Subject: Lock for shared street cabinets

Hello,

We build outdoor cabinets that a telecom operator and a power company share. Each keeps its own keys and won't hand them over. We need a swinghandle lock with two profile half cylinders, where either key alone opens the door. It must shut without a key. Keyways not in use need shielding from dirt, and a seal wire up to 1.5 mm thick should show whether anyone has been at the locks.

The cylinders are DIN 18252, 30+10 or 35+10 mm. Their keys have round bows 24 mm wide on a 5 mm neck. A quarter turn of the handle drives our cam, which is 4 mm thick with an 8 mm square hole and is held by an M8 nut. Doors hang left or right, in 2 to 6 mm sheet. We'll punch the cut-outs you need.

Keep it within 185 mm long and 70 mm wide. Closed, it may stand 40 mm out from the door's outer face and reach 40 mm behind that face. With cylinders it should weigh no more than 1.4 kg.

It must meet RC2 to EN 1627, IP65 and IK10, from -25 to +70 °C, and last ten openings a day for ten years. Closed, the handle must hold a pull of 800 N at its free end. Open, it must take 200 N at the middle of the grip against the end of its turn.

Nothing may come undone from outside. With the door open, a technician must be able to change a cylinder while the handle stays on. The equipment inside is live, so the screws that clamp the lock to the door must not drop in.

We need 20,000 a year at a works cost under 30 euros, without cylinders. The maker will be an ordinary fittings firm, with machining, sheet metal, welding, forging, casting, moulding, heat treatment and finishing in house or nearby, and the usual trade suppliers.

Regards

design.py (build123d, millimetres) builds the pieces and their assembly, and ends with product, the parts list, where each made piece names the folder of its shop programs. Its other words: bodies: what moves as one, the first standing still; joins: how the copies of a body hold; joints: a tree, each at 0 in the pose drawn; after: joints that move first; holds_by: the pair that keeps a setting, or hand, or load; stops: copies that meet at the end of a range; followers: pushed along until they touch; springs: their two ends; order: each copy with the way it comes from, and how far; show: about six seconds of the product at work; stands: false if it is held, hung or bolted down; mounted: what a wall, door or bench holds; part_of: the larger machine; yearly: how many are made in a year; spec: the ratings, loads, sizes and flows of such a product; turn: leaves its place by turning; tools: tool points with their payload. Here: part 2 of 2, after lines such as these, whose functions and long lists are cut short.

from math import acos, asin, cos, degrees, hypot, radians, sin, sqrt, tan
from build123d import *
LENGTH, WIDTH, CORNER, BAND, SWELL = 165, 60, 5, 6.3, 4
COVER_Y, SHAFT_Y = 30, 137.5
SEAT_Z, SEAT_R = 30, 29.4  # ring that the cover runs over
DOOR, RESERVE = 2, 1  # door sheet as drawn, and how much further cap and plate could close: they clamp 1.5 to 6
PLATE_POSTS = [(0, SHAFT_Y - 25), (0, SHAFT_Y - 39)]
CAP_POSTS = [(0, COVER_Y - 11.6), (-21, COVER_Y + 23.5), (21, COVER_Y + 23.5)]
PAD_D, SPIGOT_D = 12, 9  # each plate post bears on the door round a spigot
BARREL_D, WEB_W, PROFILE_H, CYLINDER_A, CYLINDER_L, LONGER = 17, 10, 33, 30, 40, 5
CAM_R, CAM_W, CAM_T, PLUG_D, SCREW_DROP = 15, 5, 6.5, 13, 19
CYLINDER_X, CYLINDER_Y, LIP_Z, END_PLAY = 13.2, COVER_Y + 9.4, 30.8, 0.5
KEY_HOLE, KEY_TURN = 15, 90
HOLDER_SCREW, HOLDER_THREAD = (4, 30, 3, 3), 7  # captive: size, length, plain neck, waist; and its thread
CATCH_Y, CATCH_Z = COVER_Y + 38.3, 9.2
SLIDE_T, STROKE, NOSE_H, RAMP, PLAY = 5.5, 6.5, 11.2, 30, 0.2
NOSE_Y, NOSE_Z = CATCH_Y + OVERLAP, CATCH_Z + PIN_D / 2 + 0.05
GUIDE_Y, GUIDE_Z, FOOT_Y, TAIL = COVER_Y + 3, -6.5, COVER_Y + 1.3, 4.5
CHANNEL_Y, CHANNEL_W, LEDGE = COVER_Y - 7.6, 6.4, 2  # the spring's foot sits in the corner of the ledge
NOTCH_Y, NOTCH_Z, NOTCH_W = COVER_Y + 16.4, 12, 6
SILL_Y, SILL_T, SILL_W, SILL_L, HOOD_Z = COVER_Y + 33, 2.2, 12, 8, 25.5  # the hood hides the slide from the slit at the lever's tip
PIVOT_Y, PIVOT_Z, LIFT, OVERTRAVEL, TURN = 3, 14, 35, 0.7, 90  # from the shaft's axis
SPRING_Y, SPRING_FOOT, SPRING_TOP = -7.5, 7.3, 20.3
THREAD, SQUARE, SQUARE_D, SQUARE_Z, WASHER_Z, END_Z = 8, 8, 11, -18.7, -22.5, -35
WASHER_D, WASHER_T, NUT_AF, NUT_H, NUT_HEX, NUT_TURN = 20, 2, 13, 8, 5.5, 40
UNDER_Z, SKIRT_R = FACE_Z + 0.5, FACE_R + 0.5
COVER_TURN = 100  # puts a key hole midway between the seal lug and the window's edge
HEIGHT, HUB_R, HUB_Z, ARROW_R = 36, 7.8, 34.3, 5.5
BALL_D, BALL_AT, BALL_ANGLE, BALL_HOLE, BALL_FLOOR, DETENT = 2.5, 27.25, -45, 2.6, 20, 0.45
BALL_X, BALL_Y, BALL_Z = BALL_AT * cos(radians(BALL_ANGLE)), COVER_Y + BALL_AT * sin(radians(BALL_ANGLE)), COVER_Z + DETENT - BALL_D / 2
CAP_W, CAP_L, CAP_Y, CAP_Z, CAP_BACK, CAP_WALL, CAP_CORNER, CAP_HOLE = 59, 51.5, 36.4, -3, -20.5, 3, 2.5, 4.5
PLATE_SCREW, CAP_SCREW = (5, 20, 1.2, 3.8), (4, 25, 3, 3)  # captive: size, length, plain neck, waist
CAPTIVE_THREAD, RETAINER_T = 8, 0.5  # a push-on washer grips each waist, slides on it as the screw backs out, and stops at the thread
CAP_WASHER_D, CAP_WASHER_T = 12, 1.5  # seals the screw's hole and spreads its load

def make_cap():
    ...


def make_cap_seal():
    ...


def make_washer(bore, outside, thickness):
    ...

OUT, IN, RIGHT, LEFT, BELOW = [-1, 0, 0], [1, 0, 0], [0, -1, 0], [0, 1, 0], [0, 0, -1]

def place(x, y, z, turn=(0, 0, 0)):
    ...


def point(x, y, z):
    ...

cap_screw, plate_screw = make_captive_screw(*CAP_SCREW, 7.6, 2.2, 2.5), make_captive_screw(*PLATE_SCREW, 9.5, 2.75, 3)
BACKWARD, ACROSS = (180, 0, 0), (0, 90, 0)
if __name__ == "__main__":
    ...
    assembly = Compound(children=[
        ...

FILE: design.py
        *[place(*p, -DOOR) * make_washer(PLATE_SCREW[-1], SPIGOT_D, RETAINER_T) for p in PLATE_POSTS],  # Plate screw retainer
        place(0, CAP_Y, 0) * make_cap(),  # Cap-1
        place(0, CAP_Y, CAP_Z) * make_cap_seal(),  # Cap seal-1
        *[place(*p, CAP_BACK, BACKWARD) * make_washer(4.3, CAP_WASHER_D, CAP_WASHER_T) for p in CAP_POSTS],  # Sealing washer

        *[place(*p, CAP_BACK - CAP_WASHER_T, BACKWARD) * cap_screw for p in CAP_POSTS],  # Cap screw
        *[place(*p, CAP_BACK + CAP_WALL) * make_washer(CAP_SCREW[-1], 7, RETAINER_T) for p in CAP_POSTS],  # Cap screw retainer
    ])

# Slide, catch pin, detent, hub and journal are greased on assembly with a silicone grease for -40 to +150 C
GREY = "#c2c4c0 paint"
HALF_CYLINDER = "profile half cylinder DIN 18252 30/10, class 2, adjustable cam"
PIN = {"material": "stainless steel 420", "finish": "stainless steel"}
PATCH = "with thread-locking patch"
RETAINER = {"material": "PA6", "finish": "white plastic", "flexible": True}  # its lip springs over the thread
product = {
    "name": "Double cylinder swinghandle",
    "yearly": 20000,
    "pieces": {
        "Dish": {"folder": "dish", "material": "zinc", "finish": GREY},
        "Lever": {"folder": "lever", "material": "zinc", "finish": GREY},
        "Cover": {"folder": "cover", "material": "zinc", "finish": GREY},
        "Hub": {"folder": "hub", "material": "zinc", "finish": GREY},
        "Cylinder holder": {"folder": "cylinder_holder", "material": "zinc", "finish": "zinc"},
        "Scratch guard": {"folder": "scratch_guard", "material": "PA6", "finish": "black plastic"},
        "Cap": {"folder": "cap", "material": "PA6-GF30", "finish": "black plastic"},
        "Backing plate": {"folder": "backing_plate", "material": "steel DC01", "finish": "black paint"},
        "Shaft": {"folder": "shaft", "material": "bolt steel 23MnB4", "finish": "zinc steel"},
        "Stop washer": {"folder": "stop_washer", "material": "sintered steel", "finish": "zinc steel"},
        "Slide": {"folder": "slide", "material": "sintered steel", "finish": "zinc steel"},
        "Gasket": {"folder": "gasket", "material": "foam", "finish": "black foam"},
        "Cap seal": {"folder": "cap_seal", "material": "foam", "finish": "black foam"},
        "Lift spring": {"folder": "lift_spring", "material": "stainless steel 304", "finish": "stainless steel"},
        "Slide spring": {"folder": "slide_spring", "material": "stainless steel 304", "finish": "stainless steel"},
        "Detent spring": {"folder": "detent_spring", "material": "stainless steel 304", "finish": "stainless steel"},
        "Cylinder": {"bought": HALF_CYLINDER, "material": "brass", "finish": "nickel", "grams": 75, "threads": [
            {"male": False, "d": 5, "pitch": 0.8, "from": [-WEB_W / 2, -SCREW_DROP, -CYLINDER_A], "to": [WEB_W / 2, -SCREW_DROP, -CYLINDER_A]}]},
        "Cylinder plug": {"bought": HALF_CYLINDER, "material": "brass", "finish": "brass", "grams": 40},
        "Cylinder screw": {"bought": f"ISO10642 M5x16 {PATCH}", "finish": "zinc steel"},
        "Holder screw": {"bought": f"captive socket head screw M4x30, class 8.8, waisted shank, {PATCH}", "material": "steel", "finish": "zinc steel", "grams": 3.2, "threads": [
            {"male": True, "d": 4, "pitch": 0.7, "from": [0, 0, HOLDER_THREAD - HOLDER_SCREW[1]], "to": [0, 0, -HOLDER_SCREW[1]]}]},  # 2 Nm
        "Guard pin": {"bought": "grooved pin with round head 3 x 8", "material": "stainless steel 304", "finish": "stainless steel", "grams": 0.7},
        "Pivot pin": {"bought": "hardened pin 5 x 26, knurled at one end", **PIN, "grams": 4},
        "Catch pin": {"bought": "hardened pin 5 x 26, knurled at one end", **PIN, "grams": 4},
        "Guide pin": {"bought": "hardened pin 3 x 12, knurled at one end", **PIN, "grams": 0.7},
        "O-ring": {"bought": "ORING 11x1.5", "material": "rubber NBR"},
        "Clip": {"bought": "DIN6799 12", "finish": "blackened steel"},
        "Detent ball": {"bought": "BALL 2.5", "material": "stainless steel 420"},
        "Hub screw": {"bought": f"ISO4762 M3x8 {PATCH}", "finish": "zinc steel"},
        "Cap screw": {"bought": "captive button head socket screw M4x25, waisted shank", "material": "steel", "finish": "zinc steel", "grams": 2.3, "threads": [
            {"male": True, "d": 4, "pitch": 0.7, "from": [0, 0, CAPTIVE_THREAD - CAP_SCREW[1]], "to": [0, 0, -CAP_SCREW[1]]}]},  # 0.5 Nm; the sealing washer's rubber keeps it tight
        "Plate screw": {"bought": f"captive button head socket screw M5x20, waisted shank, {PATCH}", "material": "steel", "finish": "zinc steel", "grams": 3.2, "threads": [
            {"male": True, "d": 5, "pitch": 0.8, "from": [0, 0, CAPTIVE_THREAD - PLATE_SCREW[1]], "to": [0, 0, -PLATE_SCREW[1]]}]},  # 2.5 Nm beyond the patch's drag
        "Plate screw retainer": {"bought": "push-on retaining washer for captive screw M5, 9 x 0.5", **RETAINER, "grams": 0.03},
        "Cap screw retainer": {"bought": "push-on retaining washer for captive screw M4, 7 x 0.5", **RETAINER, "grams": 0.02},
        "Sealing washer": {"bought": "sealing washer 4.3 x 12 x 1.5, stainless with bonded EPDM face", "material": "stainless steel 304",
                           "finish": "stainless steel", "grams": 0.9},
        "Washer": {"bought": "plain washer 8.4 x 20 x 2", "material": "steel", "finish": "zinc steel", "grams": 4},
        "Nut": {"bought": "nylon-insert nut DIN 985 M8", "material": "steel", "finish": "zinc steel", "grams": 5, "threads": [
            {"male": False, "d": THREAD, "pitch": 1.25, "from": [0, 0, 0], "to": [0, 0, NUT_H]}]},  # 12 Nm; the stud is class 8.8
    },

    "bodies": {
        "dish": ["Dish-1"],
        "shaft": ["Shaft-1", "O-ring-1", "Stop washer-1", "Clip-1", "Washer-1", "Nut-1"],
        "lever": ["Lever-1", "Pivot pin-1", "Catch pin-1", "Scratch guard-1", "Guard pin-1"],
        "cover": ["Cover-1"],
        "ball": ["Detent ball-1"],
        "slide": ["Slide-1"],
        "plug 1": ["Cylinder plug-1"],
        "plug 2": ["Cylinder plug-2"],
    },
    "joins": [["Pivot pin-1", "Lever-1", "press"], ["Catch pin-1", "Lever-1", "press"], ["Guide pin-1", "Dish-1", "press"], ["Guard pin-1", "Lever-1", "press"],
              ["Gasket-1", "Dish-1", "glue"], ["Cap seal-1", "Cap-1", "glue"],  # the pins are knurled or grooved, the foam is self-adhesive
              *[[f"{screw} retainer-{n + 1}", f"{screw}-{n + 1}", "press"]
                for screw, posts in (("Plate screw", PLATE_POSTS), ("Cap screw", CAP_POSTS)) for n in range(len(posts))]],

    "joints": [
        {"name": "cover", "type": "hinge", "on": "dish", "moves": "cover", "at": point(0, COVER_Y, UNDER_Z), "axis": OUT, "holds_by": ["Detent ball-1", "Cover-1"]},
        {"name": "detent", "type": "slide", "on": "dish", "moves": "ball", "at": point(BALL_X, BALL_Y, BALL_Z), "axis": IN, "range": [0, DETENT]},
        {"name": "key 1", "type": "hinge", "on": "dish", "moves": "plug 1", "at": point(CYLINDER_X, CYLINDER_Y, 0), "axis": OUT, "range": [0, KEY_TURN],
         "after": {"cover": COVER_TURN}},
        {"name": "key 2", "type": "hinge", "on": "dish", "moves": "plug 2", "at": point(-CYLINDER_X, CYLINDER_Y, 0), "axis": IN, "range": [0, KEY_TURN],
         "after": {"cover": -COVER_TURN}},
        {"name": "release", "type": "slide", "on": "dish", "moves": "slide", "at": point(0, GUIDE_Y, NOTCH_Z), "axis": BELOW, "range": [0, STROKE]},
        {"name": "turn", "type": "hinge", "on": "dish", "moves": "shaft", "at": point(0, SHAFT_Y, 0), "axis": OUT, "range": [0, TURN],
         "after": {"lift": LIFT}, "holds_by": "hand"},  # let go, it stays by the drag of the O-ring and the door's cam
        {"name": "lift", "type": "hinge", "on": "shaft", "moves": "lever", "at": point(0, SHAFT_Y + PIVOT_Y, PIVOT_Z), "axis": LEFT, "range": [-OVERTRAVEL, LIFT],
         "after": {"key 1": KEY_TURN}},  # key 2 frees it as well, and it shuts with no key
    ],
    "stops": [
        {"joint": "lift", "at": -OVERTRAVEL, "between": ["Lever-1", "Dish-1"]},
        {"joint": "lift", "at": LIFT, "between": ["Lever-1", "Shaft-1"]},
        {"joint": "turn", "at": 0, "between": ["Stop washer-1", "Dish-1"]},
        {"joint": "turn", "at": TURN, "between": ["Stop washer-1", "Dish-1"]},
        {"joint": "release", "at": 0, "between": ["Slide-1", "Dish-1"]},
        {"joint": "release", "at": STROKE, "between": ["Slide-1", "Guide pin-1"]},
    ],
    "followers": [
        {"joint": "release", "between": ["Slide-1", "Cylinder plug-1", "Cylinder plug-2", "Catch pin-1"], "toward": -1},
        {"joint": "detent", "between": ["Detent ball-1", "Cover-1"], "toward": -1},
    ],
    "springs": [
        {"copy": "Lift spring-1", "from": ["shaft", point(0, SHAFT_Y + SPRING_Y, SPRING_FOOT)], "to": ["lever", point(0, SHAFT_Y + SPRING_Y, SPRING_TOP)]},
        {"copy": "Slide spring-1", "from": ["dish", point(0, CHANNEL_Y, NOTCH_Z)], "to": ["slide", point(0, NOTCH_Y, NOTCH_Z)]},
        {"copy": "Detent spring-1", "from": ["dish", point(BALL_X, BALL_Y, BALL_FLOOR)], "to": ["ball", point(BALL_X, BALL_Y, BALL_Z - BALL_D / 2)]},
    ],
    "order": [
        {"put": ["Dish-1"]},
        {"put": ["Detent spring-1"], "from": OUT, "travel": 20},
        {"put": ["Detent ball-1"], "from": OUT, "travel": 10},
        {"put": ["Cover-1"], "from": OUT, "travel": 15},
        {"put": ["Hub-1"], "from": OUT, "travel": 15},
        {"put": ["Hub screw-1"], "from": IN, "travel": 55},
        {"group": "handle", "steps": [
            {"put": ["Shaft-1"]},
            {"put": ["O-ring-1"], "from": IN, "travel": 35},
            {"put": ["Lift spring-1"], "from": OUT, "travel": 20},
            {"put": ["Lever-1"], "from": OUT, "travel": 25},
            {"put": ["Pivot pin-1", "Catch pin-1"], "from": RIGHT, "travel": 35},
            {"put": ["Scratch guard-1"], "from": IN, "travel": 25},
            {"put": ["Guard pin-1"], "from": IN, "travel": 20}]},
        {"put": ["@handle"], "from": OUT, "travel": 75},
        {"put": ["Stop washer-1"], "from": IN, "travel": 25},
        {"put": ["Clip-1"], "from": LEFT, "travel": 25},
        {"group": "bolt", "steps": [{"put": ["Slide-1"]}, {"put": ["Slide spring-1"], "from": BELOW, "travel": 15}]},
        {"put": ["@bolt"], "path": [[0, 0, SILL_Y - NOSE_Y - 0.2], [40, 0, 0]]},
        {"put": ["Guide pin-1"], "from": RIGHT, "travel": 40},
        *[step for n, side in ((1, RIGHT), (2, LEFT)) for step in (
            {"group": f"lock {n}", "steps": [
                {"put": [f"Cylinder-{n}", f"Cylinder plug-{n}"]},
                {"put": [f"Cylinder holder-{n}"], "from": side, "travel": 15},
                {"put": [f"Cylinder screw-{n}"], "from": side, "travel": 25},
                {"put": [f"Holder screw-{n}"], "from": IN, "travel": 35}]},
            {"put": [f"@lock {n}"], "from": IN, "travel": 55})],
        {"put": ["Gasket-1"], "from": IN, "travel": 40},
        {"group": "plate", "steps": [
            {"put": ["Backing plate-1"]},
            {"put": ["Plate screw-1", "Plate screw-2"], "from": IN, "travel": 25},
            {"put": ["Plate screw retainer-1", "Plate screw retainer-2"], "from": OUT, "travel": 20}]},
        {"put": ["@plate"], "from": IN, "travel": 45},
        {"group": "cap", "steps": [
            {"put": ["Cap-1"]},
            {"put": ["Cap seal-1"], "from": OUT, "travel": 10},
            {"put": ["Sealing washer-1", "Sealing washer-2", "Sealing washer-3"], "from": IN, "travel": 10},
            {"put": ["Cap screw-1", "Cap screw-2", "Cap screw-3"], "from": IN, "travel": 30},
            {"put": ["Cap screw retainer-1", "Cap screw retainer-2", "Cap screw retainer-3"], "from": OUT, "travel": 25}]},
        {"put": ["@cap"], "from": IN, "travel": 25},
        {"put": ["Washer-1"], "from": IN, "travel": 15},
        {"put": ["Nut-1"], "from": IN, "travel": 15},
    ],
    "show": [
        {"move": {"cover": COVER_TURN}, "seconds": 1.2},
        {"move": {"key 1": KEY_TURN}, "seconds": 0.7},
        {"move": {"lift": LIFT}, "seconds": 0.6},
        {"move": {"key 1": 0}, "seconds": 0.5},
        {"move": {"turn": TURN}, "seconds": 1},
        {"move": {"turn": 0}, "seconds": 0.9},
        {"move": {"lift": 0}, "seconds": 0.6},
        {"move": {"cover": 0}, "seconds": 0.9},
    ],
    "stands": False,
    "mounted": ["Dish-1"],  # the door is clamped between the dish and both plate and cap
    "part_of": "cabinet door",
    "spec": {
        "size": [HEIGHT - END_Z, WIDTH, LENGTH], "grams": 1240, "ip": 65,
        "mates": [["Shaft-1", "M8"]],
        "swap": {"pull": OUT, "grip": "Dish-1", "tools": True, "undo": ["Nut-1", "Plate screw-1", "Plate screw-2", "Cap screw-1", "Cap screw-2", "Cap screw-3"]},
        "work": [{"drive": "key 1", "by": "finger", "out": "release", "travel": STROKE}],
        "loads": [{"on": "Lever-1", "newtons": 1000, "way": OUT, "at": point(0, CATCH_Y, SEAT_Z - 2)},
                  {"joint": "lift", "newtons": 250},  # against the heel's stop; the pivot pin takes no torque about its axis
                  {"joint": "turn", "newton_metres": 10.5}],  # 250 N at the middle of the grip
    },
}
